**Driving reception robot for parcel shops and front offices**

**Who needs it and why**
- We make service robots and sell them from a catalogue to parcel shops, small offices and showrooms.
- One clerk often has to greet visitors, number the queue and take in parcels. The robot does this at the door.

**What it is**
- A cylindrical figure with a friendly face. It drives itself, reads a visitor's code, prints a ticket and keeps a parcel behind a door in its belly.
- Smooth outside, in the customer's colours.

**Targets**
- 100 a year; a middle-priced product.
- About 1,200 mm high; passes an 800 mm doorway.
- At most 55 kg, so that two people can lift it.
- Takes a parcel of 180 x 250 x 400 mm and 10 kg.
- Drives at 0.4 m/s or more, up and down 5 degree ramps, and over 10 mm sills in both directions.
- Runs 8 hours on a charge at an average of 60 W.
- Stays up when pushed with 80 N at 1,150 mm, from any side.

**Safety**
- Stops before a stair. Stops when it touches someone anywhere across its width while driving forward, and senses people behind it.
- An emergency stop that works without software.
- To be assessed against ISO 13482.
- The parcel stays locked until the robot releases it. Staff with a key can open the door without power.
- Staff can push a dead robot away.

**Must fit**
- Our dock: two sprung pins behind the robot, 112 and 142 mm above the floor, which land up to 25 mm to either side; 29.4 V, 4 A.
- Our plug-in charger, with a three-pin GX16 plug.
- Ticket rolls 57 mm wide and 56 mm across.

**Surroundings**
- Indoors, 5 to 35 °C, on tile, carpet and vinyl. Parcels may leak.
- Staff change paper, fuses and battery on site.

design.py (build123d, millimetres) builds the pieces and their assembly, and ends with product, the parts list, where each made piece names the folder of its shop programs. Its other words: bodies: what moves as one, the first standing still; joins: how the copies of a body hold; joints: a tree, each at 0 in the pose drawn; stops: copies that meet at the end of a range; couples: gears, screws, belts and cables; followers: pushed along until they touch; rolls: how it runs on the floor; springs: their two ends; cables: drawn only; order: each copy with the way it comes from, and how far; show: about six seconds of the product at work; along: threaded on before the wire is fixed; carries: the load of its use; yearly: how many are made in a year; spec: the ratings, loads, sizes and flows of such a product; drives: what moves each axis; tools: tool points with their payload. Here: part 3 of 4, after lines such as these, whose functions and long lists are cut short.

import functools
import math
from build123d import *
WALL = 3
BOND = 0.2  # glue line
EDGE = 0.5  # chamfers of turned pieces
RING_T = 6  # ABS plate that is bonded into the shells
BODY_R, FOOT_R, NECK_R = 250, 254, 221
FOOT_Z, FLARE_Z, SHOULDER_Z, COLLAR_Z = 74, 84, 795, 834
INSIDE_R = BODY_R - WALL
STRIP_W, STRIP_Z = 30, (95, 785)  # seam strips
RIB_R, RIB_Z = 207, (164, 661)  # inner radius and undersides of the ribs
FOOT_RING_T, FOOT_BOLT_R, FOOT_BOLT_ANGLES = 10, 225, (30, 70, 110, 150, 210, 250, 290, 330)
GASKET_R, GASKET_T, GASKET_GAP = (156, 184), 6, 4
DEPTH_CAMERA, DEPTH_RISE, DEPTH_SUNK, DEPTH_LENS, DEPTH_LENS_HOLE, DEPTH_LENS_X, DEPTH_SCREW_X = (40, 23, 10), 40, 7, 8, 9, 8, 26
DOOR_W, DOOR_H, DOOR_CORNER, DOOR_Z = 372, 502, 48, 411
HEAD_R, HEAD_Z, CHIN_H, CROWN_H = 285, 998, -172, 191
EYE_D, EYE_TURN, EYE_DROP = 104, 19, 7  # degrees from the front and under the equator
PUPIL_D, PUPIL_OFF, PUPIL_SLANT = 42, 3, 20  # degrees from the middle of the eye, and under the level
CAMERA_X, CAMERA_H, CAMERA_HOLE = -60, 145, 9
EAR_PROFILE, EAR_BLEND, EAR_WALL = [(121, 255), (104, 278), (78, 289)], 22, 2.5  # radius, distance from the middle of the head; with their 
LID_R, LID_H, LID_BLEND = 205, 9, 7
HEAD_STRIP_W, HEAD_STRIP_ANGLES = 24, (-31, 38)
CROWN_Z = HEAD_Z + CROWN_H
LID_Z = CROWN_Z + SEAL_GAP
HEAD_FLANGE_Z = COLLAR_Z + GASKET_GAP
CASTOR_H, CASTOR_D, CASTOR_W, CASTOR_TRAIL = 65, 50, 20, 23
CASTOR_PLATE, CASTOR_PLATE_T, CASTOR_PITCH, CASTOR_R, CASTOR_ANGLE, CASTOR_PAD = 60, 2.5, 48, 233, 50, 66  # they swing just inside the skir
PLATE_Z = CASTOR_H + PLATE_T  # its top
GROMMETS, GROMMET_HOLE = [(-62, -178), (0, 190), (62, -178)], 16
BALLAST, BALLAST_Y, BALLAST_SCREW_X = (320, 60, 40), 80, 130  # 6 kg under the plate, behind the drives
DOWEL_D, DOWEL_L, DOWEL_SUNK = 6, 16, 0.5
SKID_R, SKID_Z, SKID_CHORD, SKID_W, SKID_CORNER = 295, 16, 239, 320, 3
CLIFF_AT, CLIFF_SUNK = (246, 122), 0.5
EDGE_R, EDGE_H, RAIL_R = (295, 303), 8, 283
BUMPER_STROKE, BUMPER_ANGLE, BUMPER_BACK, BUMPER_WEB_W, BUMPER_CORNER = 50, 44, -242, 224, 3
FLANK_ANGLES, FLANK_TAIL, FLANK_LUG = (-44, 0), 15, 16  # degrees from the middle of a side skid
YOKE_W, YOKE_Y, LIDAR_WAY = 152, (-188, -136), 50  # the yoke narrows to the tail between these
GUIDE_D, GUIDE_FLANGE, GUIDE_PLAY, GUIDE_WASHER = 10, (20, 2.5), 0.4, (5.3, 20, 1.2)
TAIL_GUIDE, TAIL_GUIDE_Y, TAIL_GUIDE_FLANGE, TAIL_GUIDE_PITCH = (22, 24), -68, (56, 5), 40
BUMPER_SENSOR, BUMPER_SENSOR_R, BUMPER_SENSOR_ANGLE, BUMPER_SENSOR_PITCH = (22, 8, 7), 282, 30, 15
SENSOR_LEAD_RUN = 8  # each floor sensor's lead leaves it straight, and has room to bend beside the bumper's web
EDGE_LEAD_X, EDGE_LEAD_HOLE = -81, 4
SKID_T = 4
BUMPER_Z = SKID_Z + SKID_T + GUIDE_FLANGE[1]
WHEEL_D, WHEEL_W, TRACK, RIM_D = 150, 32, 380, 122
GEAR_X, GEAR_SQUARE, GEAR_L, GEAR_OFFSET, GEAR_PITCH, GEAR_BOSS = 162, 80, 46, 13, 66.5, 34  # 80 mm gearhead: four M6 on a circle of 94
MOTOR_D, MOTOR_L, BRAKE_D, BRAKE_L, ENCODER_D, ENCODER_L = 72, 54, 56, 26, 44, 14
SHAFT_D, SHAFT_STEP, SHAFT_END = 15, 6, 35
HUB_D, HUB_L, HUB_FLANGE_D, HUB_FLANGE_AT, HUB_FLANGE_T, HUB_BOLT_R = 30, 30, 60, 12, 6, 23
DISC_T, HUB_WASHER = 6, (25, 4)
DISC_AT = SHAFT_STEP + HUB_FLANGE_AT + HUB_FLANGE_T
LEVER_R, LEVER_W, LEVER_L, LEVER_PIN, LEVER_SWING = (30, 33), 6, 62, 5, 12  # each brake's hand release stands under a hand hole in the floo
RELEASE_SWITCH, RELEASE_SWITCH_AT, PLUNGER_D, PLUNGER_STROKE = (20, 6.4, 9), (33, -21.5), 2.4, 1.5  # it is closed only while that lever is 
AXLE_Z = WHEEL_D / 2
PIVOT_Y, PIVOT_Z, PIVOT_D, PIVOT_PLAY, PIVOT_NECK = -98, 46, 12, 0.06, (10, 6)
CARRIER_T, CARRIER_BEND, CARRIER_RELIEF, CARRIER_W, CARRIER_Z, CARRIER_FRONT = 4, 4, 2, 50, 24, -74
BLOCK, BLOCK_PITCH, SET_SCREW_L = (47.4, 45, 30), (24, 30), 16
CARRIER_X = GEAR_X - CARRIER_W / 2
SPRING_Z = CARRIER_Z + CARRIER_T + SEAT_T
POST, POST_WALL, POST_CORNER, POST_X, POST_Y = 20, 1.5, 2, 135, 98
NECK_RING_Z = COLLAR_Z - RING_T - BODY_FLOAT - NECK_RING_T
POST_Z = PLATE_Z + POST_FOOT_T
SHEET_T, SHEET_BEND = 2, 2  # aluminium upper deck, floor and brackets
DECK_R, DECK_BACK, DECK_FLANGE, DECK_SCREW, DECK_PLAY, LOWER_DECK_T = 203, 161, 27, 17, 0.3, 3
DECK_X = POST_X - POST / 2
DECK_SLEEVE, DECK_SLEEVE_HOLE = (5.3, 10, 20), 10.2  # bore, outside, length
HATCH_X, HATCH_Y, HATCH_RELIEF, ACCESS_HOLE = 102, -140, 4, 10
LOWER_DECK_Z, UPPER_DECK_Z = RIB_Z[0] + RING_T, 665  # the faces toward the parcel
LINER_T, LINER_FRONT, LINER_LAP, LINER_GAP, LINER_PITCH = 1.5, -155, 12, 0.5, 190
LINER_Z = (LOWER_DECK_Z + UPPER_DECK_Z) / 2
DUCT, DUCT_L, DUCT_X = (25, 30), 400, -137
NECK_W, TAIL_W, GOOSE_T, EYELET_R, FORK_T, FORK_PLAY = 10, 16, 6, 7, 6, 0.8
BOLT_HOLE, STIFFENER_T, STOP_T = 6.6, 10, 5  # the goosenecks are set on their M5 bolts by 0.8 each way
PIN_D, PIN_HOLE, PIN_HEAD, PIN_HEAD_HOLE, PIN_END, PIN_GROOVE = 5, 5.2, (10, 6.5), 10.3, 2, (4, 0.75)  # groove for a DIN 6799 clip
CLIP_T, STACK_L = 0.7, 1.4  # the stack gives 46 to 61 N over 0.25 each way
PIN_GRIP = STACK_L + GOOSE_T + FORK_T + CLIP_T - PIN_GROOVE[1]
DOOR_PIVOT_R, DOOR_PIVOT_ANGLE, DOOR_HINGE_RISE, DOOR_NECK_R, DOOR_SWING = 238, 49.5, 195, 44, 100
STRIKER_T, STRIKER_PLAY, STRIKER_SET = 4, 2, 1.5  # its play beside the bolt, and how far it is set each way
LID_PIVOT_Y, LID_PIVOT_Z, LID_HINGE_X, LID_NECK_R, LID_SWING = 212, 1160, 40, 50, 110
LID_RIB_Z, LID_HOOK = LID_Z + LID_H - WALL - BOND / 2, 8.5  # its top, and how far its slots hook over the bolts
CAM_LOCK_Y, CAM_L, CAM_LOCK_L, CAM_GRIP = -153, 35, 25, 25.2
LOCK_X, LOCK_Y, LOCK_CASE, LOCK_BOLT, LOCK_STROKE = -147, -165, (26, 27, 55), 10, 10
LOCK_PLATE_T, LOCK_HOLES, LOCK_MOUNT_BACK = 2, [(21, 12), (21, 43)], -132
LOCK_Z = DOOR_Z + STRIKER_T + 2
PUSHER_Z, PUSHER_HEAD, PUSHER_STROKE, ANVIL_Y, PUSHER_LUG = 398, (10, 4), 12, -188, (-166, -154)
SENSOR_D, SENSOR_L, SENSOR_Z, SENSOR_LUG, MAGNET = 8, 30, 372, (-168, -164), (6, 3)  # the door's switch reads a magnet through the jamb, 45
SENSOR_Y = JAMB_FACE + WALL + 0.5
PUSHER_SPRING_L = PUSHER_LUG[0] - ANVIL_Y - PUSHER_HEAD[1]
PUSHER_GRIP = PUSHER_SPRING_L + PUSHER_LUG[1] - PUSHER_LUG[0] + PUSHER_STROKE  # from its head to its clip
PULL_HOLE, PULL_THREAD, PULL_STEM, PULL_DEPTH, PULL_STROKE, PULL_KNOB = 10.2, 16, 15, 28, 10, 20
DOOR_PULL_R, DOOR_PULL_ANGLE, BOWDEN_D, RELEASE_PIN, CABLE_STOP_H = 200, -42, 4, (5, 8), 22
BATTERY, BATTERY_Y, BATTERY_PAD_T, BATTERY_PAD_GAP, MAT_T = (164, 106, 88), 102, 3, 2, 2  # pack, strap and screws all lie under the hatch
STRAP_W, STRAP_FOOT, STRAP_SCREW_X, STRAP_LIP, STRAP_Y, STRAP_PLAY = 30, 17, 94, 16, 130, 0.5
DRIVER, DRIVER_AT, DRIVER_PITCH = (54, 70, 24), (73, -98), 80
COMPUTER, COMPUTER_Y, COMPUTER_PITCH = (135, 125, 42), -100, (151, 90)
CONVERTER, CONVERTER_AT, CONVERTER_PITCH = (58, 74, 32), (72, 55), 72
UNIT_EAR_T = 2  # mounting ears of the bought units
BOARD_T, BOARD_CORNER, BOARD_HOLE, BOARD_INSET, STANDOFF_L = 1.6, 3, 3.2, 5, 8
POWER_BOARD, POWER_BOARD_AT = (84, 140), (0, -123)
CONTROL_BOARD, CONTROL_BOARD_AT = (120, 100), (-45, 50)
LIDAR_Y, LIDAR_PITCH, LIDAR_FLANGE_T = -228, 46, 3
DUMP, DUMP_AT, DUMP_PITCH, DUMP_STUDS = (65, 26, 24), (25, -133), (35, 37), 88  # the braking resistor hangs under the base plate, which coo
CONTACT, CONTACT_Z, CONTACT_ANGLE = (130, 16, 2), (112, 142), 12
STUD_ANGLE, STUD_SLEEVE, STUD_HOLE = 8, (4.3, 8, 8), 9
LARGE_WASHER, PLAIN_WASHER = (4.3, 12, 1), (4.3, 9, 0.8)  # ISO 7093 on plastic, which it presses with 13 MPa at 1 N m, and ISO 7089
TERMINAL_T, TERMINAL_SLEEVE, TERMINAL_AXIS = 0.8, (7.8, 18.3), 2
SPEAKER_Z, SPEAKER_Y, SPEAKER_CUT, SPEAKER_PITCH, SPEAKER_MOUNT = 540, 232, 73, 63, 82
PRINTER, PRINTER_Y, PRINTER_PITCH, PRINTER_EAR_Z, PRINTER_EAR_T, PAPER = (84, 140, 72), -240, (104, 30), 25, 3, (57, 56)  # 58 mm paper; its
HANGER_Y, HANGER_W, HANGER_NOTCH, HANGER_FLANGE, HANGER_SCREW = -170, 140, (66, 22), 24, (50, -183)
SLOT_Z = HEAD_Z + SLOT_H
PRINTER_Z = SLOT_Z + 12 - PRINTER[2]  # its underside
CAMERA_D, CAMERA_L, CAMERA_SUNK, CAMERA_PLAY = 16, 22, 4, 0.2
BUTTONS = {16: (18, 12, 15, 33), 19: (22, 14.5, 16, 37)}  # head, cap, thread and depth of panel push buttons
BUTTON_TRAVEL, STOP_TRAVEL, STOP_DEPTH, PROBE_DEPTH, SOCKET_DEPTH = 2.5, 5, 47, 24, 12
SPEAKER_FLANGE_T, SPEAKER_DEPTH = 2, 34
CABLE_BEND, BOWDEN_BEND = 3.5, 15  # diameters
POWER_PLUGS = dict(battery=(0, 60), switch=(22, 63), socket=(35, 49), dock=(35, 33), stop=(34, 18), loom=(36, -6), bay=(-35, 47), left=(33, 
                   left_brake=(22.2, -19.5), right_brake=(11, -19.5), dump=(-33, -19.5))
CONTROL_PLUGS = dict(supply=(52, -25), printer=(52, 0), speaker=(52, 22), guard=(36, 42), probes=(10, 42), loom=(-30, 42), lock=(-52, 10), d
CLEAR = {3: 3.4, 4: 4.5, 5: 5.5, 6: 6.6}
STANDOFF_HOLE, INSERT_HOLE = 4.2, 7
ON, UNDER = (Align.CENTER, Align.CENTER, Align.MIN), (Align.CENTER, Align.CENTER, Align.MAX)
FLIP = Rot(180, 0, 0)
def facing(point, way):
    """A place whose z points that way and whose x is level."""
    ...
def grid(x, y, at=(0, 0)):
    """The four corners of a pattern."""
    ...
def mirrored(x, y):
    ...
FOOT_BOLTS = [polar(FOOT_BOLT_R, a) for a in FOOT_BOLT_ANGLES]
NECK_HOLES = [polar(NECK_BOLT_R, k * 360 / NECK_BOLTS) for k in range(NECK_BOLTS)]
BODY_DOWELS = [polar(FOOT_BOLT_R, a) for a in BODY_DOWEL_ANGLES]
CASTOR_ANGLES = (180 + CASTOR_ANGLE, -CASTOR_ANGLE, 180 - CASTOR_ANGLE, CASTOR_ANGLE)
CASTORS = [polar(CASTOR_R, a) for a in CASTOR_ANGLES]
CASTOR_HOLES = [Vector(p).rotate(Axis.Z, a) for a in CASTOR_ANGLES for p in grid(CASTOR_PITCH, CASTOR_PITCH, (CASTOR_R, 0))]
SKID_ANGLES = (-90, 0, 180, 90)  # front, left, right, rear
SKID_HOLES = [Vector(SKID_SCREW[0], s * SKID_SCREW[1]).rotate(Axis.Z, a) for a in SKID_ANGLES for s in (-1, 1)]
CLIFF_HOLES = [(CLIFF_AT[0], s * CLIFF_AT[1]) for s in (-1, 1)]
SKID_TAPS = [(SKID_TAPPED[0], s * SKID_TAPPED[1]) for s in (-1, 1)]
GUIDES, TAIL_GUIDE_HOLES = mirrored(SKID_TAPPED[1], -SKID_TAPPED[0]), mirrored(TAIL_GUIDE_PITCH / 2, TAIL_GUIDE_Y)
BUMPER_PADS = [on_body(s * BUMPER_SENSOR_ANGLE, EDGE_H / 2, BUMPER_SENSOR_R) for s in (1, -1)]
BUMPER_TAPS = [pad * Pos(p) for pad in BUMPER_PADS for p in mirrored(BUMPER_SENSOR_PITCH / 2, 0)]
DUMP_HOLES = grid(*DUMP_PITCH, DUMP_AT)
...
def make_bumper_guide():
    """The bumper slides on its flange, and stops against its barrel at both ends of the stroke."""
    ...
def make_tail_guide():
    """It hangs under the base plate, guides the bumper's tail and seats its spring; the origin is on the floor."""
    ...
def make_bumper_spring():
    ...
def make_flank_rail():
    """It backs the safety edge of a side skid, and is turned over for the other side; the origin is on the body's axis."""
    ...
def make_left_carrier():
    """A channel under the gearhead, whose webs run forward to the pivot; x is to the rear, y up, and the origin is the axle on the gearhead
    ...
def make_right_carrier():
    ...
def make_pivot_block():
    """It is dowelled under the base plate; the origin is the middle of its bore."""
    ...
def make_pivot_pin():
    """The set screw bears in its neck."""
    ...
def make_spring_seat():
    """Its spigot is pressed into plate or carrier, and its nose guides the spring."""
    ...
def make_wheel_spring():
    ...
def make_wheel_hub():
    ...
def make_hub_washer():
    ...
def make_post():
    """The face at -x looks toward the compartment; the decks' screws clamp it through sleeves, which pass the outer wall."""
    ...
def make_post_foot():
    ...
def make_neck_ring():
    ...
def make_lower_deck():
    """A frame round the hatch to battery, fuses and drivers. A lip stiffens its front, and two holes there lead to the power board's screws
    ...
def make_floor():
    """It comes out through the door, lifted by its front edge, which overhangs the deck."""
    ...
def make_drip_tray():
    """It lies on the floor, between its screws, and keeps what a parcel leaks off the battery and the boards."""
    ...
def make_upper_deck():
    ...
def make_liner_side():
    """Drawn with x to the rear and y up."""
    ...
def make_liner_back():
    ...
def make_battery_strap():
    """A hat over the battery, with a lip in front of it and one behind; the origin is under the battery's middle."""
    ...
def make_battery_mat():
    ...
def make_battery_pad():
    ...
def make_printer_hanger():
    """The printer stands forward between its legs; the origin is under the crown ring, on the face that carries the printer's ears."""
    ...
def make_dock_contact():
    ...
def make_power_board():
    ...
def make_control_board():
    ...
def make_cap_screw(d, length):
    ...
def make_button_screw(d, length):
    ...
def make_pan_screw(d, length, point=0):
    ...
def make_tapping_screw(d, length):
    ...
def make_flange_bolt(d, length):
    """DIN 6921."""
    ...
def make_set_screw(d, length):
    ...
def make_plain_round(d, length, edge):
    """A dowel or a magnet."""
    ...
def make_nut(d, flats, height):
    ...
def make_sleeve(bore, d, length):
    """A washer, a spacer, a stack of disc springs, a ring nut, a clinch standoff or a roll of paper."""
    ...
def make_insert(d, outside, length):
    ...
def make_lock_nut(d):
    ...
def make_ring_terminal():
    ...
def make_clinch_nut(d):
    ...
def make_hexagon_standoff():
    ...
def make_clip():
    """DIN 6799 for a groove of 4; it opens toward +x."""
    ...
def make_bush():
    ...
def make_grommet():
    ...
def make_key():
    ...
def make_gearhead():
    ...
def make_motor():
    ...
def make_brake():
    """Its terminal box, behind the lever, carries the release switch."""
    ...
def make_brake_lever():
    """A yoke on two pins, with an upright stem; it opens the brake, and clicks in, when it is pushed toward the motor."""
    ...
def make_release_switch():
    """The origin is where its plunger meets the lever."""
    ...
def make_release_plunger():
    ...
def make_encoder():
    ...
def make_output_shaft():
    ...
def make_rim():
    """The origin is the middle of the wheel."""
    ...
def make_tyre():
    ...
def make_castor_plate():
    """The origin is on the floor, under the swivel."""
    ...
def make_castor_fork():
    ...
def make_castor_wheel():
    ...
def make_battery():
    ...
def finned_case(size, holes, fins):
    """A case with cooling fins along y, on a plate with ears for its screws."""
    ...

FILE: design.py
def make_driver():
    return finned_case(DRIVER, [(0, s * DRIVER_PITCH / 2) for s in (-1, 1)], 8)


def make_computer():
    return finned_case(COMPUTER, grid(*COMPUTER_PITCH), 21)


def make_converter():
    return finned_case(CONVERTER, mirrored(CONVERTER_PITCH / 2, 0), 9)


def make_lidar():
    """It hangs from z = 0."""
    with BuildPart() as lidar:
        Cylinder(43 / 2, 41, align=UNDER)
        fillet(lidar.edges().sort_by(Axis.Z)[0], 4)
        Cylinder(50 / 2, 20, align=UNDER)
        with BuildSketch():
            RectangleRounded(LIDAR_PITCH + 10, LIDAR_PITCH + 10, 5)
            with GridLocations(LIDAR_PITCH, LIDAR_PITCH, 2, 2):
                Circle(CLEAR[3] / 2, mode=Mode.SUBTRACT)
        extrude(amount=-LIDAR_FLANGE_T)
    return lidar.part


def make_depth_camera():
    """It looks along z, and its lenses end just under the origin."""
    with BuildPart() as camera:
        with Locations((0, 0, -DEPTH_SUNK)):
            Box(*DEPTH_CAMERA, align=UNDER)
        with BuildSketch(Plane.XY.offset(-DEPTH_SEAT)):
            SlotCenterToCenter(2 * DEPTH_SCREW_X, 10)
            with Locations(*mirrored(DEPTH_SCREW_X, 0)):
                Circle(4 / 2, mode=Mode.SUBTRACT)
        extrude(amount=-UNIT_EAR_T)
        with BuildSketch(Plane.XY.offset(-DEPTH_SUNK)):
            with Locations(*mirrored(DEPTH_LENS_X, 0)):
                Circle(DEPTH_LENS / 2)
        extrude(amount=DEPTH_SUNK - 1)
    return camera.part


def make_safety_edge(start, end):
    """A hollow rubber profile whose back is stuck to an upright face, between two angles from the front; the origin is on the body's axis."""
    inner, outer = EDGE_R
    with BuildPart() as strip:
        with BuildSketch(Plane.XZ.rotated((0, 0, start - 90))) as profile:
            with Locations((inner, 0)):
                Rectangle(outer - inner, EDGE_H, align=(Align.MIN, Align.CENTER))
            fillet(profile.vertices().group_by(Axis.X)[-1], EDGE_H / 2 - 0.5)
        revolve(axis=Axis.Z, revolution_arc=end - start)
    return strip.part


def make_bumper_sensor():
    """Its back lies on z = 0, and its window looks along -y."""
    _, height, t = BUMPER_SENSOR
    with BuildPart() as sensor:
        Box(*BUMPER_SENSOR, align=UNDER)
        with Locations(*mirrored(BUMPER_SENSOR_PITCH / 2, 0)):
            Hole(CLEAR[3] / 2)
        with Locations((0, -height / 2, -t / 2)):
            Box(height, 1, t - 3, mode=Mode.SUBTRACT)
    return sensor.part


def make_dump_resistor():
    """An aluminium-housed resistor with a stud at each end."""
    with BuildPart() as resistor:
        with BuildSketch():
            Rectangle(DUMP[0], DUMP_PITCH[1] + 10)
            with GridLocations(*DUMP_PITCH, 2, 2):
                Circle(CLEAR[4] / 2, mode=Mode.SUBTRACT)
        extrude(amount=UNIT_EAR_T)
        Box(*DUMP, align=ON)
        chamfer(resistor.edges().filter_by(Axis.X).group_by(Axis.Z)[-1], 5)
        with Locations((0, 0, DUMP[2] / 2)):
            Cylinder(2, DUMP_STUDS, rotation=(0, 90, 0))
    return resistor.part


def make_pull_barrel():
    """The outer end of a Bowden cable; its flange lies on z = 0."""
    with BuildPart() as barrel:
        Cylinder(16 / 2, 3, align=ON)
        chamfer(barrel.edges().sort_by(Axis.Z)[-1], EDGE)
        Cylinder(10 / 2, PULL_THREAD, align=UNDER)
        Cylinder(7 / 2, PULL_DEPTH, align=UNDER)
        Hole(5.1 / 2, PULL_THREAD)
        Hole(BOWDEN_D / 2 + 0.1)
    return barrel.part


def make_pull_knob():
    with BuildPart() as knob:
        with Locations((0, 0, 10)):
            Cylinder(PULL_KNOB / 2, 10, align=ON)
            fillet(knob.edges().filter_by(GeomType.CIRCLE), 3)
            Cylinder(9 / 2, 7, align=UNDER)
            Cylinder(5 / 2, 10 + PULL_STEM, align=UNDER)
    return knob.part


def make_duct():
    with BuildPart() as duct:
        Box(*DUCT, DUCT_L)
        Box(DUCT[0] - 3, DUCT[1] - 3, DUCT_L, mode=Mode.SUBTRACT)
        with BuildSketch(Plane.YZ):
            with GridLocations(0, 20, 1, DUCT_L // 20):
                Rectangle(DUCT[1] - 5, 8)
        extrude(amount=DUCT[0], both=True, mode=Mode.SUBTRACT)
    return duct.part


PAPER_AT = (0, PRINTER[1] - PAPER[1] / 2 - 10, PAPER[1] / 2 + 6)


def make_printer():
    """The origin is the middle of its lower front edge; the roll drops into a trough, and two ears carry it."""
    with BuildPart() as printer:
        Box(*PRINTER, align=(Align.CENTER, Align.MIN, Align.MIN))
        fillet(printer.edges().filter_by(Axis.Y), 3)
        with BuildSketch(Plane.YZ):
            with Locations(PAPER_AT[1:]):
                Circle(PAPER[1] / 2)
                Rectangle(PAPER[1], PRINTER[2], align=(Align.CENTER, Align.MIN))
        extrude(amount=(PAPER[0] + 1) / 2, both=True, mode=Mode.SUBTRACT)
        with Locations((0, 0, SLOT_Z - PRINTER_Z)):
            Box(PAPER[0] + 1, PRINTER[1], 2, mode=Mode.SUBTRACT)
        with BuildSketch(Plane.XZ.offset(PRINTER_Y - HANGER_Y)):
            with Locations((0, PRINTER_EAR_Z)):
                RectangleRounded(PRINTER_PITCH[0] + 12, PRINTER_PITCH[1] + 12, 3)
                with GridLocations(*PRINTER_PITCH, 2, 2):
                    Circle(3 / 2, mode=Mode.SUBTRACT)
        extrude(amount=-PRINTER_EAR_T)
    return printer.part


def make_camera():
    with BuildPart() as camera:
        Cylinder(CAMERA_D / 2, CAMERA_L, align=UNDER)
        Cylinder(CAMERA_HOLE / 2 - 0.5, CAMERA_SUNK - 1, align=ON)
        chamfer(camera.edges().sort_by(Axis.Z)[-1], EDGE)
    return camera.part


def make_speaker():
    """The back of its flange is z = 0, and the sound goes to +z."""
    basket, magnet, rim = 20, 25, SPEAKER_CUT / 2 - 1
    with BuildPart() as speaker:
        with BuildSketch():
            RectangleRounded(78, 78, 8)
            with GridLocations(SPEAKER_PITCH, SPEAKER_PITCH, 2, 2):
                Circle(4 / 2, mode=Mode.SUBTRACT)
        extrude(amount=SPEAKER_FLANGE_T)
        Cone(magnet + 3, rim, basket, align=UNDER)
        Cylinder(magnet, SPEAKER_DEPTH, align=UNDER)
        with Locations((0, 0, SPEAKER_FLANGE_T)):
            Cone(10, rim - 2, basket - 2, align=UNDER, mode=Mode.SUBTRACT)
    return speaker.part


def make_button_barrel(d):
    """A panel push button; its head lies on z = 0."""
    head, cap, thread, depth = BUTTONS[d]
    with BuildPart() as barrel:
        Cylinder(head / 2, 2, align=ON)
        chamfer(barrel.edges().sort_by(Axis.Z)[-1], 0.8)
        Cylinder(d / 2, thread, align=UNDER)
        Cylinder(d / 2 - 1, depth - 7, align=UNDER)
        with GridLocations(4, 0, 3, 1):
            Box(0.5, 2.8, depth, align=UNDER)
        with Locations((0, 0, -0.5 - BUTTON_TRAVEL)):
            Cylinder(cap / 2 + 0.1, 9, align=ON, mode=Mode.SUBTRACT)
    return barrel.part


def make_button_cap(d):
    with BuildPart() as cap:
        with Locations((0, 0, -0.5)):
            Cylinder(BUTTONS[d][1] / 2, 2.8, align=ON)
        fillet(cap.edges().sort_by(Axis.Z)[-1], 0.25)
    return cap.part


def make_stop_barrel():
    with BuildPart() as barrel:
        Cylinder(29.5 / 2, 11, align=ON)
        fillet(barrel.edges().sort_by(Axis.Z)[-1], 1.2)
        Cylinder(22 / 2, 13, align=UNDER)
        with Locations((0, 0, 10 - STOP_TRAVEL)):
            Cylinder(9.1, 12, align=ON, mode=Mode.SUBTRACT)
    return barrel.part


def make_stop_head():
    with BuildPart() as head:
        with Locations((0, 0, 20)):
            Cylinder(40 / 2, 19, align=ON)
            fillet(head.edges().sort_by(Axis.Z)[-1], 9)
            Cylinder(9, 10, align=UNDER)
    return head.part


def make_stop_contacts():
    with BuildPart() as contacts:
        with Locations((0, 0, -13)):
            Box(29.5, 29.5, 6, align=UNDER)
            with GridLocations(10, 0, 2, 1):
                Box(9.7, 38, STOP_DEPTH - 13, align=UNDER)
    return contacts.part


def make_socket():
    """GX16; its flange lies under z = 0, behind the panel."""
    with BuildPart() as socket:
        Cylinder(16 / 2, 11.5, align=ON)
        Cylinder(13.2 / 2, 11.5, align=ON, mode=Mode.SUBTRACT)
        Cylinder(19 / 2, 2.5, align=UNDER)
        Cylinder(16 / 2, 7.5, align=UNDER)
        with Locations((0, 0, -SOCKET_DEPTH)):
            with PolarLocations(3.8, 3):
                Cylinder(1, SOCKET_DEPTH + 9.5, align=ON)
    return socket.part


def make_probe():
    with BuildPart() as probe:
        Cylinder(23 / 2, 2, align=ON)
        chamfer(probe.edges().sort_by(Axis.Z)[-1], 1)
        Cylinder(18 / 2, PROBE_DEPTH, align=UNDER)
        with Locations((0, 0, 2)):
            Hole(7, 0.5)
    return probe.part


def make_lock_case():
    with BuildPart() as case:
        Box(*LOCK_CASE, align=ON)
        Box(LOCK_BOLT + 0.3, LOCK_BOLT + 0.3, 2 * LOCK_STROKE, align=ON, mode=Mode.SUBTRACT)
        with Locations((0, 0, LOCK_STROKE - 2)):
            Box(LOCK_BOLT + 4, LOCK_BOLT + 4, LOCK_STROKE + 2, align=ON, mode=Mode.SUBTRACT)
        with BuildSketch(Plane.YZ.offset(-LOCK_CASE[0] / 2)):
            with Locations((-LOCK_CASE[1] / 2, 0)):
                Rectangle(LOCK_CASE[1] + 14, LOCK_CASE[2], align=Align.MIN)
            with Locations(*LOCK_HOLES):
                Circle(CLEAR[4] / 2, mode=Mode.SUBTRACT)
        extrude(amount=-LOCK_PLATE_T)
        with Locations((0, 0, LOCK_CASE[2])):  # a bridge over the release pin stops the cable's sheath
            Box(LOCK_CASE[0], 10, CABLE_STOP_H, align=ON)
            Box(LOCK_CASE[0] - 2 * LOCK_PLATE_T, 10, CABLE_STOP_H - LOCK_PLATE_T, align=ON, mode=Mode.SUBTRACT)
            Hole(RELEASE_PIN[0] / 2 + 0.05, CABLE_STOP_H)
    return case.part


def make_lock_release():
    """Pulled up, this pin takes the bolt with it; the solenoid lifts the bolt without it."""
    with BuildPart() as pin:
        Cylinder(RELEASE_PIN[0] / 2 + 1.5, RELEASE_PIN[1], align=ON)
        Cylinder(RELEASE_PIN[0] / 2, 2 * LOCK_STROKE, align=UNDER)
    return pin.part


def make_lock_bolt():
    """Its bevel faces the door, which lifts it on shutting."""
    half, out = LOCK_BOLT / 2, LOCK_STROKE - 1
    with BuildPart() as bolt:
        with BuildSketch(Plane.YZ):
            Polygon((-half, 0), (out - half, -out), (half, -out), (half, LOCK_STROKE), (-half, LOCK_STROKE), align=None)
        extrude(amount=half, both=True)
        with Locations((0, 0, LOCK_STROKE)):
            Box(LOCK_BOLT + 3, LOCK_BOLT + 3, 2, align=UNDER)
    return bolt.part


def make_cam_lock_barrel():
    section = cam_lock_hole(0)
    with BuildPart() as barrel:
        Cylinder(23 / 2, 2.5, align=ON)
        chamfer(barrel.edges().sort_by(Axis.Z)[-1], 1)
        extrude(section, amount=-CAM_LOCK_L)
        Hole(13.1 / 2)
    return barrel.part


def make_cam_lock_plug():
    with BuildPart() as plug:
        with Locations((0, 0, 2.5)):
            Cylinder(13 / 2, CAM_GRIP + 2.5, align=UNDER)
            Box(2.3, 7.8, 16, align=UNDER, mode=Mode.SUBTRACT)
    return plug.part


def make_cam():
    with BuildPart() as cam:
        with BuildSketch(Plane.XY.offset(-CAM_GRIP)):
            SlotCenterPoint((0, 4 - CAM_L / 2), (0, 0), 16)
        extrude(amount=-2)
        with BuildSketch(Plane.XY.offset(-CAM_GRIP)):  # its screw
            RegularPolygon(8 / 2, 6, major_radius=False)
        extrude(amount=-5.5)
    return cam.part


@functools.cache
def make_sensor():
    """An M8 barrel whose face is z = 0."""
    with BuildPart() as sensor:
        Cylinder(SENSOR_D / 2, SENSOR_L, align=UNDER)
        chamfer(sensor.edges().filter_by(GeomType.CIRCLE), EDGE)
    return sensor.part


# Where the pieces stand

def level(places, z):
    return [Pos(*tuple(p)[:2], z) for p in places]


def behind_wall(r):
    """How deep a nut of that radius seats behind the body's skin."""
    return BODY_R - math.sqrt(INSIDE_R**2 - r**2)


HEAD = Pos(0, 0, HEAD_Z)
EARS = [HEAD * Rot(0, s * 90, 0) for s in (1, -1)]
SIDES = [Rot(0, 0, a) for a in (0, 180)]  # left, right
AXLES = [side * Plane.YZ.offset(GEAR_X).location * Pos(0, AXLE_Z) for side in SIDES]
CANS = [Pos(0, GEAR_OFFSET, -depth) for depth in (GEAR_L, GEAR_L + MOTOR_L, GEAR_L + MOTOR_L + BRAKE_L)]
WHEEL_AT = Pos(0, 0, TRACK / 2 - GEAR_X)
PIVOT_PINS = [side * Plane.YZ.offset(CARRIER_X).location * Pos(s * PIVOT_Y, PIVOT_Z) for side, s in zip(SIDES, (1, -1))]
BUSHES = [pin * way * Pos(0, 0, -CARRIER_W / 2) for pin in PIVOT_PINS for way in (FLIP, Location())]
SEATS = [seat for p in SPRINGS for seat in (Pos(*p, CASTOR_H) * FLIP, Pos(*p, CARRIER_Z + CARRIER_T))]
LEVERS = [axle * CANS[1] * Pos(0, 0, -BRAKE_L / 2) for axle in AXLES]
CASTOR_PLATES = [Pos(p) * Rot(0, 0, a) for p, a in zip(CASTORS, CASTOR_ANGLES)]
SKIDS = [Rot(0, 0, a) for a in SKID_ANGLES]
CLIFFS = [SKIDS[skid] * Pos(*CLIFF_HOLES[hole], SKID_Z) for skid in (1, 3, 2) for hole in (0, 1)]  # from the left, round the back
BUMPER = Pos(0, -BUMPER_STROKE, BUMPER_Z)

BUMPER_SEAT = BUMPER * facing((0, YOKE_Y[1], EDGE_H / 2), (0, 1, 0))
GUIDE_TOP = BUMPER_Z + EDGE_H + GUIDE_PLAY
FLANKS = [Pos(0, 0, SKID_Z + SKID_T + EDGE_H / 2) * Rot(0, a, 0) for a in (0, 180)]
RELEASE_SWITCHES = [p * Pos(0, RELEASE_SWITCH_AT[0] + RELEASE_SWITCH[1] / 2, -LEVER_W / 2) for p in LEVERS]
DECK_SCREWS = [facing((math.copysign(DECK_X + POST_WALL + DECK_SLEEVE[2], x), y, z), (x, 0, 0)) for z in DECK_SCREW_Z for x, y in POSTS]
LINER_SCREWS = [facing((math.copysign(DECK_X - LINER_T * (2 if y > 0 else 1), x), y, z), (-x, 0, 0)) for x, y in POSTS for z in LINER_SCREW_Z]
DOOR_FORKS = [Pos(0, 0, BETWEEN_RIBS + s * DOOR_HINGE_RISE) for s in (1, -1)]
DOOR_HINGES = [fork * Pos(0, 0, -FORK_PLAY / 2) for fork in DOOR_FORKS]
LID_SIDES = [Plane.YZ.offset(s * (LID_HINGE_X + FORK_PLAY / 2)).location for s in (1, -1)]
HINGE_BOLTS = [hinge * Pos(p) * way * Pos(0, 0, GOOSE_T / 2) for hinge, way in zip(DOOR_HINGES, (FLIP, Location())) for p in DOOR_BOLTS]
HINGE_BOLTS += [side * Pos(p) * way * Pos(0, 0, GOOSE_T / 2) for side, way in zip(LID_SIDES, (Location(), FLIP)) for p in LID_BOLTS]
TO_STIFFENER = (GOOSE_T + STIFFENER_T) / 2
EYES = [HEAD * on_face(s * EYE_TURN, EYE_DROP, BOND / 2) * Rot(0, 0, 90 + s * (90 + PUPIL_SLANT)) for s in (1, -1)]
CONTACT_WASHERS = [p * Pos(0, 0, -behind_wall(LARGE_WASHER[1] / 2)) * FLIP for p in CONTACT_SCREWS]
TERMINALS = [p * Pos(0, 0, -STUD_SLEEVE[2]) * Rot(0, 180, 0) for p in CONTACT_STUDS]
LATCH = Pos(0, 0, DOOR_Z)
PINS = [hinge * Pos(DOOR_PIVOT) * Rot(0, 0, DOOR_PIVOT_ANGLE - 90) for hinge in DOOR_HINGES]
PINS += [side * Pos(LID_PIVOT) * way for side, way in zip(LID_SIDES, (FLIP, Location()))]
PINS = [pin * Pos(0, 0, GOOSE_T / 2 + STACK_L) for pin in PINS]
PUSHER = facing((LOCK_X, ANVIL_Y + PUSHER_HEAD[1], PUSHER_Z), (0, -1, 0))
LOCK = Pos(LOCK_X, LOCK_Y, LOCK_Z)
LOCK_TOP = LOCK * Pos(0, 0, LOCK_CASE[2])
SENSOR = facing((LOCK_X, SENSOR_Y, SENSOR_Z), (0, -1, 0))
PULL = Pos(DOOR_PULL.X, DOOR_PULL.Y, COLLAR_Z)
CAM_LOCK = Pos(0, CAM_LOCK_Y, LID_Z + LID_H)
CAMERA = HEAD * facing(CAMERA_WAY * HEAD_R, CAMERA_WAY) * Rot(0, 0, 180)  # its collar's screw lies away from the printer
SPEAKER = facing((0, SPEAKER_Y - SPEAKER_FLANGE_T, SPEAKER_Z), (0, 1, 0))
SOCKET = SOCKET_AT * Pos(0, 0, -behind_wall(9.5))
PRINTER_AT = Pos(0, PRINTER_Y, PRINTER_Z)
BAY_Z = UPPER_DECK_Z + SHEET_T
DUCT_Y = POST_Y + POST / 2 + DUCT[1] / 2
POWER_Z, CONTROL_Z = PLATE_Z + STANDOFF_L, BAY_Z + STANDOFF_L

if __name__ == "__main__":
    castor_plate, castor_fork, castor_wheel = make_castor_plate(), make_castor_fork(), make_castor_wheel()
    skid, grommet, post, post_foot, spacer, neck_screw = make_skid(), make_grommet(), make_post(), make_post_foot(), make_neck_spacer(), make_flange_bolt(6, 30)
    pivot_block, pivot_pin, set_screw, seat, spring = make_pivot_block(), make_pivot_pin(), make_set_screw(6, SET_SCREW_L), make_spring_seat(), make_wheel_spring()
    gearhead, motor, brake, lever, encoder, shaft = make_gearhead(), make_motor(), make_brake(), make_brake_lever(), make_encoder(), make_output_shaft()
    release_switch, plunger, guide, bumper_sensor = make_release_switch(), make_release_plunger(), make_bumper_guide(), make_bumper_sensor()
    flank_rail, flank_edge = make_flank_rail(), make_safety_edge(*(90 + a for a in FLANK_ANGLES))
    key, hub, washer, rim, tyre, driver, liner = make_key(), make_wheel_hub(), make_hub_washer(), make_rim(), make_tyre(), make_driver(), make_liner_side()
    rib, body_strip, head_strip, contact, probe = make_rib(), make_body_strip(), make_head_strip(), make_dock_contact(), make_probe()
    block, door_neck, door_rib, lid_neck, lid_rib, pin = make_door_hinge_block(), make_door_neck(), make_door_rib(), make_lid_neck(), make_lid_rib(), make_hinge_pin()
    ear, ear_cap, eye, pupil = make_ear(), make_ear_cap(), make_eye(), make_pupil()
    stop_barrel, stop_head, stop_contacts = make_stop_barrel(), make_stop_head(), make_stop_contacts()
    assembly = Compound(children=[
        Pos(0, 0, CASTOR_H) * make_base_plate(),  # Base plate-1
        *[p * castor_plate for p in CASTOR_PLATES],  # Castor plate
        *[p * castor_fork for p in level(CASTORS, 0)],  # Castor fork
        *[p * Pos(0, CASTOR_TRAIL) * Rot(0, 90, 0) * castor_wheel for p in level(CASTORS, CASTOR_D / 2)],  # Castor wheel
        *[p * FLIP * make_button_screw(6, 8) for p in level(CASTOR_HOLES, CASTOR_H - CASTOR_PLATE_T)],  # Castor screw
        Pos(0, BALLAST_Y, CASTOR_H) * make_ballast(),  # Ballast-1
        *[p * FLIP * make_button_screw(6, 45) for p in level(BALLAST_HOLES, CASTOR_H - BALLAST[2])],  # Ballast screw
        Pos(0, LIDAR_Y, CASTOR_H) * make_lidar(),  # Lidar-1
        *[p * FLIP * make_pan_screw(3, 8) for p in level(LIDAR_HOLES, CASTOR_H - LIDAR_FLANGE_T)],  # Lidar screw
        *[p * grommet for p in level(GROMMETS, CASTOR_H)],  # Grommet
        *[p * skid for p in SKIDS],  # Skid
        *[p * FLIP * make_button_screw(6, 10) for p in level(SKID_HOLES, CASTOR_H - SKID_T)],  # Skid screw
        *[p * Pos(0, 0, CLIFF_SUNK) * FLIP * make_sensor() for p in CLIFFS],  # Cliff sensor
        *[p * Pos(0, 0, SKID_T) * Rot(0, 0, 30) * make_nut(SENSOR_D, 13, 3) for p in CLIFFS],  # Cliff sensor nut
        BUMPER * make_bumper(),  # Bumper-1
        BUMPER * Pos(0, 0, EDGE_H / 2) * make_safety_edge(-BUMPER_ANGLE, BUMPER_ANGLE),  # Safety edge-1
        *[BUMPER * p * bumper_sensor for p in BUMPER_PADS],  # Front cliff sensor
        *[BUMPER * p * Pos(0, 0, -BUMPER_SENSOR[2]) * FLIP * make_pan_screw(3, 16) for p in BUMPER_TAPS],  # Sensor screw
        *[p * guide for p in level(GUIDES, BUMPER_Z)],  # Bumper guide
        *[p * make_sleeve(*GUIDE_WASHER) for p in level(GUIDES, GUIDE_TOP)],  # Guide washer
        *[p * make_button_screw(5, 16) for p in level(GUIDES, GUIDE_TOP + GUIDE_WASHER[2])],  # Guide screw
        BUMPER_SEAT * make_bumper_spring(),  # Bumper spring-1
        Pos(0, TAIL_GUIDE_Y) * make_tail_guide(),  # Tail guide-1
        *[p * FLIP * make_sleeve(*LARGE_WASHER) for p in level(TAIL_GUIDE_HOLES, CASTOR_H - TAIL_GUIDE_FLANGE[1])],  # Tail guide washer
        *[p * FLIP * make_button_screw(4, 12) for p in level(TAIL_GUIDE_HOLES, CASTOR_H - TAIL_GUIDE_FLANGE[1] - LARGE_WASHER[2])],  # Tail guide screw
        *[p * flank_rail for p in FLANKS],  # Flank rail
        *[p * flank_edge for p in FLANKS],  # Flank safety edge
        *[side * p * make_button_screw(5, 12) for side in SIDES for p in level(SKID_TAPS, SKID_Z + SKID_T + EDGE_H)],  # Rail screw
        Pos(*DUMP_AT, CASTOR_H) * FLIP * make_dump_resistor(),  # Dump resistor-1
        *[p * FLIP * make_button_screw(4, 8) for p in level(DUMP_HOLES, CASTOR_H - UNIT_EAR_T)],  # Resistor screw
        *[p * pivot_block for p in level(PIVOTS, PIVOT_Z)],  # Pivot block
        *[p * FLIP * make_button_screw(6, 35) for p in level(PIVOT_SCREWS, CASTOR_H - BLOCK[2])],  # Block screw
        *[p * make_plain_round(DOWEL_D, DOWEL_L, 0.6) for p in level(PIVOT_DOWELS, PLATE_Z - DOWEL_SUNK - DOWEL_L) + level(BODY_DOWELS, CASTOR_H + DOWEL_SUNK)],  # Dowel
        *[p * pivot_pin for p in PIVOT_PINS],  # Pivot pin
        *[facing((x, y - PIVOT_NECK[0] / 2 - SET_SCREW_L, PIVOT_Z), (0, -1, 0)) * set_screw for x, y in PIVOTS],  # Set screw
        *[p * spring for p in level(SPRINGS, SPRING_Z)],  # Wheel spring
        *[p * seat for p in SEATS],  # Spring seat
        AXLES[0] * make_left_carrier(),  # Left motor carrier-1
        AXLES[1] * make_right_carrier(),  # Right motor carrier-1
        *[p * make_bush() for p in BUSHES],  # Pivot bush
        *[a * gearhead for a in AXLES],  # Gearhead
        *[a * CANS[0] * motor for a in AXLES],  # Motor
        *[a * CANS[1] * brake for a in AXLES],  # Brake
        *[p * lever for p in LEVERS],  # Brake lever
        *[p * release_switch for p in RELEASE_SWITCHES],  # Release switch
        *[p * plunger for p in RELEASE_SWITCHES],  # Release plunger
        *[a * CANS[2] * encoder for a in AXLES],  # Encoder
        *[a * shaft for a in AXLES],  # Output shaft
        *[a * p * make_button_screw(6, 12) for a in AXLES for p in level(GEAR_HOLES, CARRIER_T)],  # Gearhead screw
        *[a * key for a in AXLES],  # Key
        *[a * Pos(0, 0, SHAFT_STEP) * hub for a in AXLES],  # Wheel hub
        *[a * Pos(0, 0, SHAFT_STEP + HUB_L) * washer for a in AXLES],  # Hub washer
        *[a * Pos(0, 0, SHAFT_STEP + HUB_L + HUB_WASHER[1]) * make_cap_screw(6, 20) for a in AXLES],  # Hub screw
        *[a * WHEEL_AT * rim for a in AXLES],  # Rim
        *[a * WHEEL_AT * tyre for a in AXLES],  # Tyre
        *[a * p * make_cap_screw(5, 12) for a in AXLES for p in level(HUB_HOLES, DISC_AT + DISC_T)],  # Wheel screw
        Pos(0, BATTERY_Y, PLATE_Z) * make_battery_mat(),  # Battery mat-1
        Pos(0, BATTERY_Y, PLATE_Z + MAT_T) * make_battery(),  # Battery-1
        Pos(0, STRAP_Y, PLATE_Z + MAT_T + BATTERY[2] + BATTERY_PAD_GAP - BATTERY_PAD_T) * make_battery_pad(),  # Battery pad-1
        Pos(0, BATTERY_Y, PLATE_Z) * make_battery_strap(),  # Battery strap-1
        *[p * make_button_screw(6, 8) for p in level(STRAP_HOLES, PLATE_Z + SHEET_T)],  # Strap screw
        *[p * driver for p in level(DRIVERS, PLATE_Z)],  # Motor driver
        *[p * make_button_screw(4, 8) for p in level(DRIVER_HOLES, PLATE_Z + UNIT_EAR_T)],  # Driver screw
        *[p * make_hexagon_standoff() for p in level(POWER_HOLES, PLATE_Z)],  # Hexagon standoff
        Pos(*POWER_BOARD_AT, POWER_Z) * make_power_board(),  # Power board-1
        *[p * make_pan_screw(3, 6) for p in level(POWER_HOLES, POWER_Z + BOARD_T) + level(CONTROL_HOLES, CONTROL_Z + BOARD_T)],  # Board screw
        *[p * post_foot for p in level(POSTS, PLATE_Z)],  # Post foot
        *[Pos(x, y, POST_Z) * SIDES[x < 0] * post for x, y in POSTS],  # Post
        Pos(0, 0, NECK_RING_Z) * make_neck_ring(),  # Neck ring-1
        *[p * FLIP * make_clinch_nut(6) for p in level(NECK_HOLES, NECK_RING_Z)],  # Neck nut
        *[p * make_cap_screw(6, 10) for p in level(POST_HOLES, POST_Z)],  # Post screw
        Pos(0, 0, LOWER_DECK_Z) * Rot(0, 180, 0) * make_lower_deck(),  # Lower deck-1
        Pos(0, 0, UPPER_DECK_Z) * make_upper_deck(),  # Upper deck-1
        *[p * Pos(0, 0, -DECK_SLEEVE[2] - POST_WALL - DECK_PLAY - t) * FLIP * make_clinch_nut(5) for p, t in zip(DECK_SCREWS, 4 * [LOWER_DECK_T] + 4 * [SHEET_T])],  # Deck nut
        *[p * FLIP * make_sleeve(*DECK_SLEEVE) for p in DECK_SCREWS],  # Deck sleeve
        *[p * make_button_screw(5, 30) for p in DECK_SCREWS],  # Deck screw
        *[Pos(0, 0, LINER_Z) * Plane.YZ.offset(s * (DECK_X - LINER_T / 2)).location * liner for s in (1, -1)],  # Liner side
        Pos(0, 0, LINER_Z) * make_liner_back(),  # Liner back-1
        *[p * make_tapping_screw(4.2, 9.5) for p in LINER_SCREWS],  # Liner screw
        *[p * FLIP * make_clinch_nut(4) for p in level(FLOOR_HOLES, LOWER_DECK_Z - LOWER_DECK_T)],  # Floor nut
        Pos(0, 0, LOWER_DECK_Z) * make_floor(),  # Floor-1
        *[p * make_button_screw(4, 8) for p in level(FLOOR_HOLES, LOWER_DECK_Z + SHEET_T)],  # Floor screw
        Pos(0, 0, LOWER_DECK_Z + SHEET_T) * make_drip_tray(),  # Drip tray-1
        Pos(DUCT_X, DUCT_Y, LINER_Z) * make_duct(),  # Cable duct-1
        *[p * FLIP * make_clinch_nut(4) for p in level(BAY_HOLES, UPPER_DECK_Z)],  # Bay nut
        *[p * make_sleeve(3, STANDOFF_HOLE, SHEET_T + STANDOFF_L) for p in level(CONTROL_HOLES, UPPER_DECK_Z)],  # Clinch standoff
        Pos(0, COMPUTER_Y, BAY_Z) * make_computer(),  # Computer-1
        Pos(*CONVERTER_AT, BAY_Z) * make_converter(),  # Converter-1
        *[p * make_button_screw(4, 6) for p in level(BAY_HOLES, BAY_Z + UNIT_EAR_T)],  # Bay screw
        Pos(*CONTROL_BOARD_AT, CONTROL_Z) * make_control_board(),  # Control board-1
        Location() * make_skirt(),  # Skirt-1
        DEPTH_AT * make_depth_camera_mount(),  # Depth camera mount-1
        DEPTH_AT * make_depth_camera(),  # Depth camera-1
        *[DEPTH_AT * p * FLIP * make_tapping_screw(3.5, 9.5) for p in level(mirrored(DEPTH_SCREW_X, 0), -DEPTH_SEAT - UNIT_EAR_T)],  # Depth camera screw
        Location() * make_body_front(),  # Body front-1
        Location() * make_body_rear(),  # Body rear-1
        *[Pos(0, 0, z) * rib for z in RIB_Z],  # Rib
        *[Pos(0, 0, sum(STRIP_Z) / 2) * Rot(0, 0, a) * body_strip for a in (90, -90)],  # Body seam strip
        Pos(0, 0, BETWEEN_RIBS) * make_hinge_jamb(),  # Hinge jamb-1
        Pos(0, 0, BETWEEN_RIBS) * make_lock_jamb(),  # Lock jamb-1
        Pos(0, 0, FOOT_Z) * make_foot_ring(),  # Foot ring-1
        *[p * make_insert(6, INSERT_HOLE, FOOT_RING_T) for p in level(FOOT_BOLTS, FOOT_Z + FOOT_RING_T)],  # Insert
        *[p * FLIP * make_cap_screw(6, 20) for p in level(FOOT_BOLTS, CASTOR_H)],  # Body screw
        Pos(0, 0, COLLAR_Z - RING_T) * make_body_flange(),  # Body flange-1
        PULL * make_pull_barrel(),  # Pull barrel-1
        PULL * make_pull_knob(),  # Pull knob-1
        PULL * Pos(0, 0, -RING_T - 4) * make_nut(10, 14, 4),  # Pull nut-1
        BUTTON_AT * make_button_barrel(16),  # Button barrel-1
        BUTTON_AT * make_button_cap(16),  # Button cap-1
        BUTTON_AT * Pos(0, 0, -behind_wall(9) - 3) * make_nut(16, 18, 3),  # Button nut-1
        SWITCH_AT * make_button_barrel(19),  # Main switch barrel-1
        SWITCH_AT * make_button_cap(19),  # Main switch cap-1
        SWITCH_AT * Pos(0, 0, -behind_wall(12.7) - 3) * make_nut(19, 22, 3),  # Main switch nut-1
        *[p * stop_barrel for p in STOPS],  # Stop barrel
        *[p * stop_head for p in STOPS],  # Stop head
        *[p * Pos(0, 0, -behind_wall(14.5) - 6) * make_sleeve(22, 29, 6) for p in STOPS],  # Stop nut
        *[p * stop_contacts for p in STOPS],  # Stop contacts
        SOCKET * make_socket(),  # Charging socket-1
        SOCKET_AT * make_nut(16, 18, 2),  # Socket nut-1
        *[p * probe for p in PROBES],  # Ultrasonic probe
        *[p * Pos(0, 0, -behind_wall(12.7) - 4) * make_nut(18, 22, 4) for p in PROBES],  # Probe nut
        *[Pos(0, 0, z) * SIDES[1] * contact for z in CONTACT_Z],  # Dock contact
        *[p * Pos(0, 0, CONTACT[2]) * make_button_screw(4, 16) for p in CONTACT_SCREWS],  # Contact screw
        *[p * make_sleeve(*LARGE_WASHER) for p in CONTACT_WASHERS],  # Contact washer
        *[p * Pos(0, 0, LARGE_WASHER[2]) * make_lock_nut(4) for p in CONTACT_WASHERS],  # Contact lock nut
        *[p * Pos(0, 0, CONTACT[2]) * make_button_screw(4, 20) for p in CONTACT_STUDS],  # Terminal screw
        *[p * FLIP * make_sleeve(*STUD_SLEEVE) for p in CONTACT_STUDS],  # Terminal sleeve
        *[p * make_ring_terminal() for p in TERMINALS],  # Ring terminal
        *[p * Pos(0, 0, TERMINAL_T) * make_sleeve(*PLAIN_WASHER) for p in TERMINALS],  # Terminal washer
        *[p * Pos(0, 0, TERMINAL_T + PLAIN_WASHER[2]) * make_lock_nut(4) for p in TERMINALS],  # Terminal nut
        Pos(0, 0, SPEAKER_Z) * make_speaker_mount(),  # Speaker mount-1
        SPEAKER * make_speaker(),  # Loudspeaker-1
        *[SPEAKER * p * FLIP * make_tapping_screw(3.5, 13) for p in level(grid(SPEAKER_PITCH, SPEAKER_PITCH), 0)],  # Speaker screw
        Pos(0, 0, DOOR_Z) * make_door_border(),  # Door border-1
        *[p * block for p in DOOR_FORKS],  # Door hinge block
        Pos(0, 0, DOOR_Z) * make_door(),  # Door-1
        Pos(0, 0, DOOR_Z) * make_door_seal(),  # Door seal-1
        *[p * Pos(0, 0, s * TO_STIFFENER) * door_rib for p, s in zip(DOOR_HINGES, (1, -1))],  # Door rib
        *[p * Pos(DOOR_PIVOT) * door_neck for p in DOOR_HINGES],  # Door gooseneck
        *[p * make_button_screw(5, 25) for p in HINGE_BOLTS],  # Hinge bolt
        *[p * FLIP * Pos(0, 0, 2 * TO_STIFFENER) * make_sleeve(5.3, 10, 1) for p in HINGE_BOLTS],  # Hinge washer
        *[p * FLIP * Pos(0, 0, 2 * TO_STIFFENER + 1) * make_lock_nut(5) for p in HINGE_BOLTS],  # Hinge nut
        LATCH * make_latch_pad(),  # Latch pad-1
        SENSOR * Pos(0, 0, SENSOR_Y - ANVIL_Y) * make_plain_round(*MAGNET, 0.2),  # Door magnet-1
        Pos(LOCK_X, LOCK_Y, DOOR_Z) * make_striker(),  # Striker-1
        *[LATCH * LATCH_PAD_AT * p * FLIP * make_tapping_screw(4.2, 16) for p in level(PAD_HOLES, -STRIKER_T)],  # Striker screw
        Pos(0, 0, LOCK_Z) * make_lock_mount(),  # Lock mount-1
        LOCK * make_lock_case(),  # Lock case-1
        LOCK * make_lock_bolt(),  # Lock bolt-1
        LOCK_TOP * make_lock_release(),  # Lock release-1
        *[LOCK * facing((-LOCK_CASE[0] / 2, y, z), (1, 0, 0)) * make_tapping_screw(4.2, 16) for y, z in LOCK_HOLES],  # Lock screw
        SENSOR * make_sensor(),  # Door sensor-1
        *[SENSOR * Pos(0, 0, SENSOR_Y - y) * make_nut(SENSOR_D, 13, 3) for y in (SENSOR_LUG[0], SENSOR_LUG[1] + 3)],  # Sensor nut
        PUSHER * make_pusher(),  # Pusher-1
        PUSHER * Pos(0, 0, -PUSHER_SPRING_L) * make_pusher_spring(),  # Pusher spring-1
        *[p * Rot(0, 0, 90) * pin for p in PINS],  # Hinge pin
        *[p * FLIP * make_sleeve(PIN_HOLE, PIN_HEAD[0], STACK_L) for p in PINS],  # Disc spring stack
        *[p * Pos(0, 0, -grip - PIN_GROOVE[1]) * make_clip() for p, grip in [*((p, PIN_GRIP) for p in PINS), (PUSHER * SIDES[1], PUSHER_GRIP)]],  # Clip
        Pos(0, 0, COLLAR_Z - (GASKET_T - GASKET_GAP) / 2) * make_neck_gasket(),  # Neck gasket-1
        *[p * spacer for p in level(NECK_HOLES, HEAD_FLANGE_Z)],  # Neck spacer
        Pos(0, 0, HEAD_FLANGE_Z) * make_head_flange(),  # Head flange-1
        *[p * neck_screw for p in level(NECK_HOLES, HEAD_FLANGE_Z + RING_T)],  # Neck screw
        HEAD * make_head_front(),  # Head front-1
        HEAD * make_head_rear(),  # Head rear-1
        *[HEAD * side * Rot(0, -sum(HEAD_STRIP_ANGLES) / 2, 0) * Rot(90, 0, 0) * Rot(0, 0, 90) * head_strip for side in SIDES],  # Head seam strip
        HEAD * make_face_panel(),  # Face-1
        HEAD * make_face_border(),  # Face border-1
        *[p * eye for p in EYES],  # Eye
        *[p * TO_PUPIL * pupil for p in EYES],  # Pupil
        *[p * ear for p in EARS],  # Ear

        *[p * Pos(0, 0, EAR_PROFILE[-1][1] + BOND / 2) * ear_cap for p in EARS],  # Ear cap
        CAMERA * make_camera_sleeve(),  # Camera sleeve-1
        CAMERA * Pos(0, 0, -CAMERA_SUNK) * make_camera(),  # Camera-1
        CAMERA * COLLAR_SCREW * make_tapping_screw(3.5, 13),  # Collar screw-1
        HEAD * make_ticket_chute(),  # Ticket chute-1
        Pos(0, 0, CROWN_Z - RING_T) * make_crown_ring(),  # Crown ring-1
        Pos(0, 0, CROWN_Z - RING_T - BOND / 2) * make_cam_keeper(),  # Cam keeper-1
        Pos(0, 0, CROWN_Z) * make_lid_seal(),  # Lid seal-1
        Pos(0, HANGER_Y, CROWN_Z - RING_T) * make_printer_hanger(),  # Printer hanger-1
        *[p * FLIP * make_clinch_nut(4) for p in level(HANGER_HOLES, CROWN_Z - RING_T - SHEET_T)],  # Hanger nut
        *[p * make_button_screw(4, 10) for p in level(HANGER_HOLES, CROWN_Z)],  # Hanger screw
        PRINTER_AT * make_printer(),  # Ticket printer-1
        *[facing((x, HANGER_Y - SHEET_T, z), (0, -1, 0)) * make_pan_screw(3, 6) for x, z in PRINTER_HOLES],  # Printer screw
        PRINTER_AT * Pos(PAPER_AT) * Rot(0, 90, 0) * Pos(0, 0, -PAPER[0] / 2) * make_sleeve(12, PAPER[1], PAPER[0]),  # Paper roll-1
        HEAD * make_lid_hinge_block(),  # Lid hinge block-1
        *[p * Pos(LID_PIVOT) * lid_neck for p in LID_SIDES],  # Lid gooseneck
        *[p * Pos(0, LID_RIB_Z, -s * TO_STIFFENER) * lid_rib for p, s in zip(LID_SIDES, (1, -1))],  # Lid rib
        Pos(0, 0, LID_Z) * make_lid(),  # Lid-1
        CAM_LOCK * make_cam_lock_barrel(),  # Cam lock barrel-1
        CAM_LOCK * Pos(0, 0, -WALL - 3) * make_nut(19, 22, 3),  # Cam lock nut-1
        CAM_LOCK * make_cam_lock_plug(),  # Cam lock plug-1
        CAM_LOCK * make_cam(),  # Cam-1
    ])


def copies(name, first, last=0):
    """Name-1 to Name-first, or Name-first to Name-last."""
    return [f"{name}-{n}" for n in (range(first, last + 1) if last else range(1, first + 1))]


def xyz(v):
    return [round(c, 3) for c in (v.position if isinstance(v, Location) else Vector(v))]


def outward(place, sign=1):
    return xyz(place.z_axis.direction * sign)


def inside(place, depth):
    return xyz(place * Pos(0, 0, -depth))


def made(material, finish, **more):
    return dict(material=material, finish=finish, **more)


def unit(name, material, finish, grams, *threads, **more):
    return dict(bought=name, material=material, finish=finish, grams=grams, **({"threads": list(threads)} if threads else {}), **more)


def thread(male, d, pitch, start, end):
    return {"male": male, "d": d, "pitch": pitch, "from": list(start), "to": list(end)}


def axial(male, d, pitch, start, end):
    return thread(male, d, pitch, (0, 0, start), (0, 0, end))


def put(way, travel, *names):
    return {"put": list(names), "from": xyz(way), "travel": travel}


def group(name, first, *steps):
    return {"group": name, "steps": [{"put": [first]}, *steps]}


def joined(how, names, *others):
    return [[name, other, how] for name in names for other in others]


def cable(d, *corners, starts_on="base", ends_on=(), on="base", bend=CABLE_BEND):
    """Straight runs with rounded corners; ends_on names the bodies of its last stations, of which a bend has two."""
    points = [Vector(c) for c in corners]
    ways = [(b - a).normalized() for a, b in zip(points, points[1:])]
    stations = [(points[0], ways[0])]
    for corner, before, after in zip(points[1:], ways, ways[1:]):
        back = bend * d * math.tan(math.radians(before.get_angle(after) / 2))
        stations += [(corner - before * back, before), (corner + after * back, after)] if back > 0.01 else [(corner, after)]
    stations.append((points[-1], ways[-1]))
    bodies = [starts_on, *[on] * (len(stations) - len(ends_on) - 1), *ends_on]
    return {"d": d, "finish": "black rubber", "through": [[body, xyz(p), xyz(w)] for body, (p, w) in zip(bodies, stations)]}


def over(z, start, *places):
    """Up from start to that height, along it through the places, and down or up to the last."""
    return [start, *((*tuple(p)[:2], z) for p in (start, *places)), places[-1]]


def power(plug, dy=0):
    return POWER_BOARD_AT[0] + POWER_PLUGS[plug][0], POWER_BOARD_AT[1] + POWER_PLUGS[plug][1] + dy, POWER_Z + BOARD_T


def control(plug):
    return CONTROL_BOARD_AT[0] + CONTROL_PLUGS[plug][0], CONTROL_BOARD_AT[1] + CONTROL_PLUGS[plug][1], CONTROL_Z + BOARD_T


def socket_on(size, at, base, x, end):
    """A socket on top of a finned case, at its front (-1) or rear (1)."""
    return at[0] + x, at[1] + end * (size[1] / 2 - 7), base + size[2]


def computer(x):
    return socket_on(COMPUTER, (0, COMPUTER_Y), BAY_Z, x, 1)


def converter(x, end=-1):
    return socket_on(CONVERTER, CONVERTER_AT, BAY_Z, x, end)


def lane(side, column, row):
    """Leads pass the hatch under the lower deck's side strips, and leave the battery's way free."""
    return [(side * LANE_X[column], y, LANE_Z[row]) for y in LANE_Y]


def from_power(plug, way, dy=0):
    start = power(plug, dy)
    return [start, (*start[:2], way[0][2]), *way]


def up_the_duct(way, x, y, z):
    """From a lane under the deck's flange, and up the duct to that height."""
    return [*way, (way[-1][0], y, DUCT_FOOT_Z), (x, y, DUCT_FOOT_Z), (x, y, z)]


def from_grommet(dx, dy, z, way):
    """From that height under the plate, up through the front grommet and under the deck's lip to a lane."""
    x, y = GROMMETS[0][0] + dx, GROMMETS[0][1] + dy
    return [(x, y, z), (x, y, way[0][2] - 25), (way[0][0], HATCH_Y, way[0][2] - 25), *way]


def cliff_lead(k):
    """From the top of a cliff sensor to the height at which its harness runs."""
    top = CLIFFS[k].position + Vector(0, 0, CLIFF_SUNK + SENSOR_L)
    return [top, Vector(top.X, top.Y, GUARD_Z)]


def guard_leads(n):
    """On one side: from the flank's safety edge and front floor sensor to the splice under the front grommet, and from the two rear sensors to the rear grommet."""
    s = 1 - 2 * n
    front, side, rear = (cliff_lead(5 - k if n else k) for k in range(3))
    tip, turn, foot = ((FLANKS[n] * Pos(x, y)).position for x, y in ((sum(EDGE_R) / 2, 0), (sum(EDGE_R) / 2 - 4, 85), (CLIFF_AT[0], 85)))
    round_the_leg = [(s * x, y, GUARD_Z) for x, y in ((CLIFF_AT[1], -CLIFF_AT[0]), (75, -CLIFF_AT[0]), (70, -195))]
    return [cable(3, tip, turn, foot, (foot.X, foot.Y, GUARD_Z), *reversed(front)), cable(3, *front, *round_the_leg, FRONT_SPLICE),
            cable(3, *side, *reversed(rear)), cable(3, *rear, (s * 75, CLIFF_AT[0], GUARD_Z), (s * 45, 205, GUARD_Z - 5), (*GROMMETS[1], GUARD_Z - 5), REAR_SPLICE)]


def bumper_leads():
    """They are tied along the yoke and meet behind the lidar; from there one loop follows the stroke."""
    at = lambda x, y, z=EDGE_H / 2: xyz(BUMPER * Pos(x, y, z))
    x, top, y = -EDGE_LEAD_X, EDGE_H + 2, YOKE_Y[1] - 10
    along = lambda s: [at(s * x, YOKE_Y[0] - 15), at(s * x, YOKE_Y[0], top), at(s * LIDAR_WAY / 2, y, top), at(0, y, top)]
    outlets = [[xyz(BUMPER * pad * Pos(-s * (BUMPER_SENSOR[0] / 2 + run), 0, -BUMPER_SENSOR[2] + 1.5)) for run in (0, SENSOR_LEAD_RUN)] for pad, s in zip(BUMPER_PADS, (1, -1))]
    ways = [[*outlet, at(s * BUMPER_WEB_W / 2, BUMPER_BACK + 2), at(s * x, BUMPER_BACK + 2), *along(s)] for outlet, s in zip(outlets, (1, -1))]
    ways.append([at(EDGE_LEAD_X, -math.sqrt(EDGE_R[0] ** 2 - x**2)), *along(-1)])
    loop = [at(0, y, top), at(-30, y, top), (-100, -175, 40), (-100, -130, 45), (FRONT_SPLICE[0] - 4, -130, FRONT_SPLICE[2]), FRONT_SPLICE]
    return [*(cable(2.5, *way, starts_on="bumper", on="bumper") for way in ways), cable(4, *loop, starts_on="bumper")]


def dump_leads():
    (x, y), z, plug = GROMMETS[2], CASTOR_H - DUMP[2] / 2, power("dump")
    ends = [(DUMP_AT[0] + s * DUMP_STUDS / 2, DUMP_AT[0] + s * (DUMP_STUDS / 2 + 14), s) for s in (1, -1)]
    return [cable(2.5, (stud, DUMP_AT[1], z), (turn, DUMP_AT[1], z), (turn, y, z), *over(DUMP_LEAD_Z, (x + 1.5 * s, y, z), (plug[0] + 1.5 * s, *plug[1:]))) for stud, turn, s in ends]
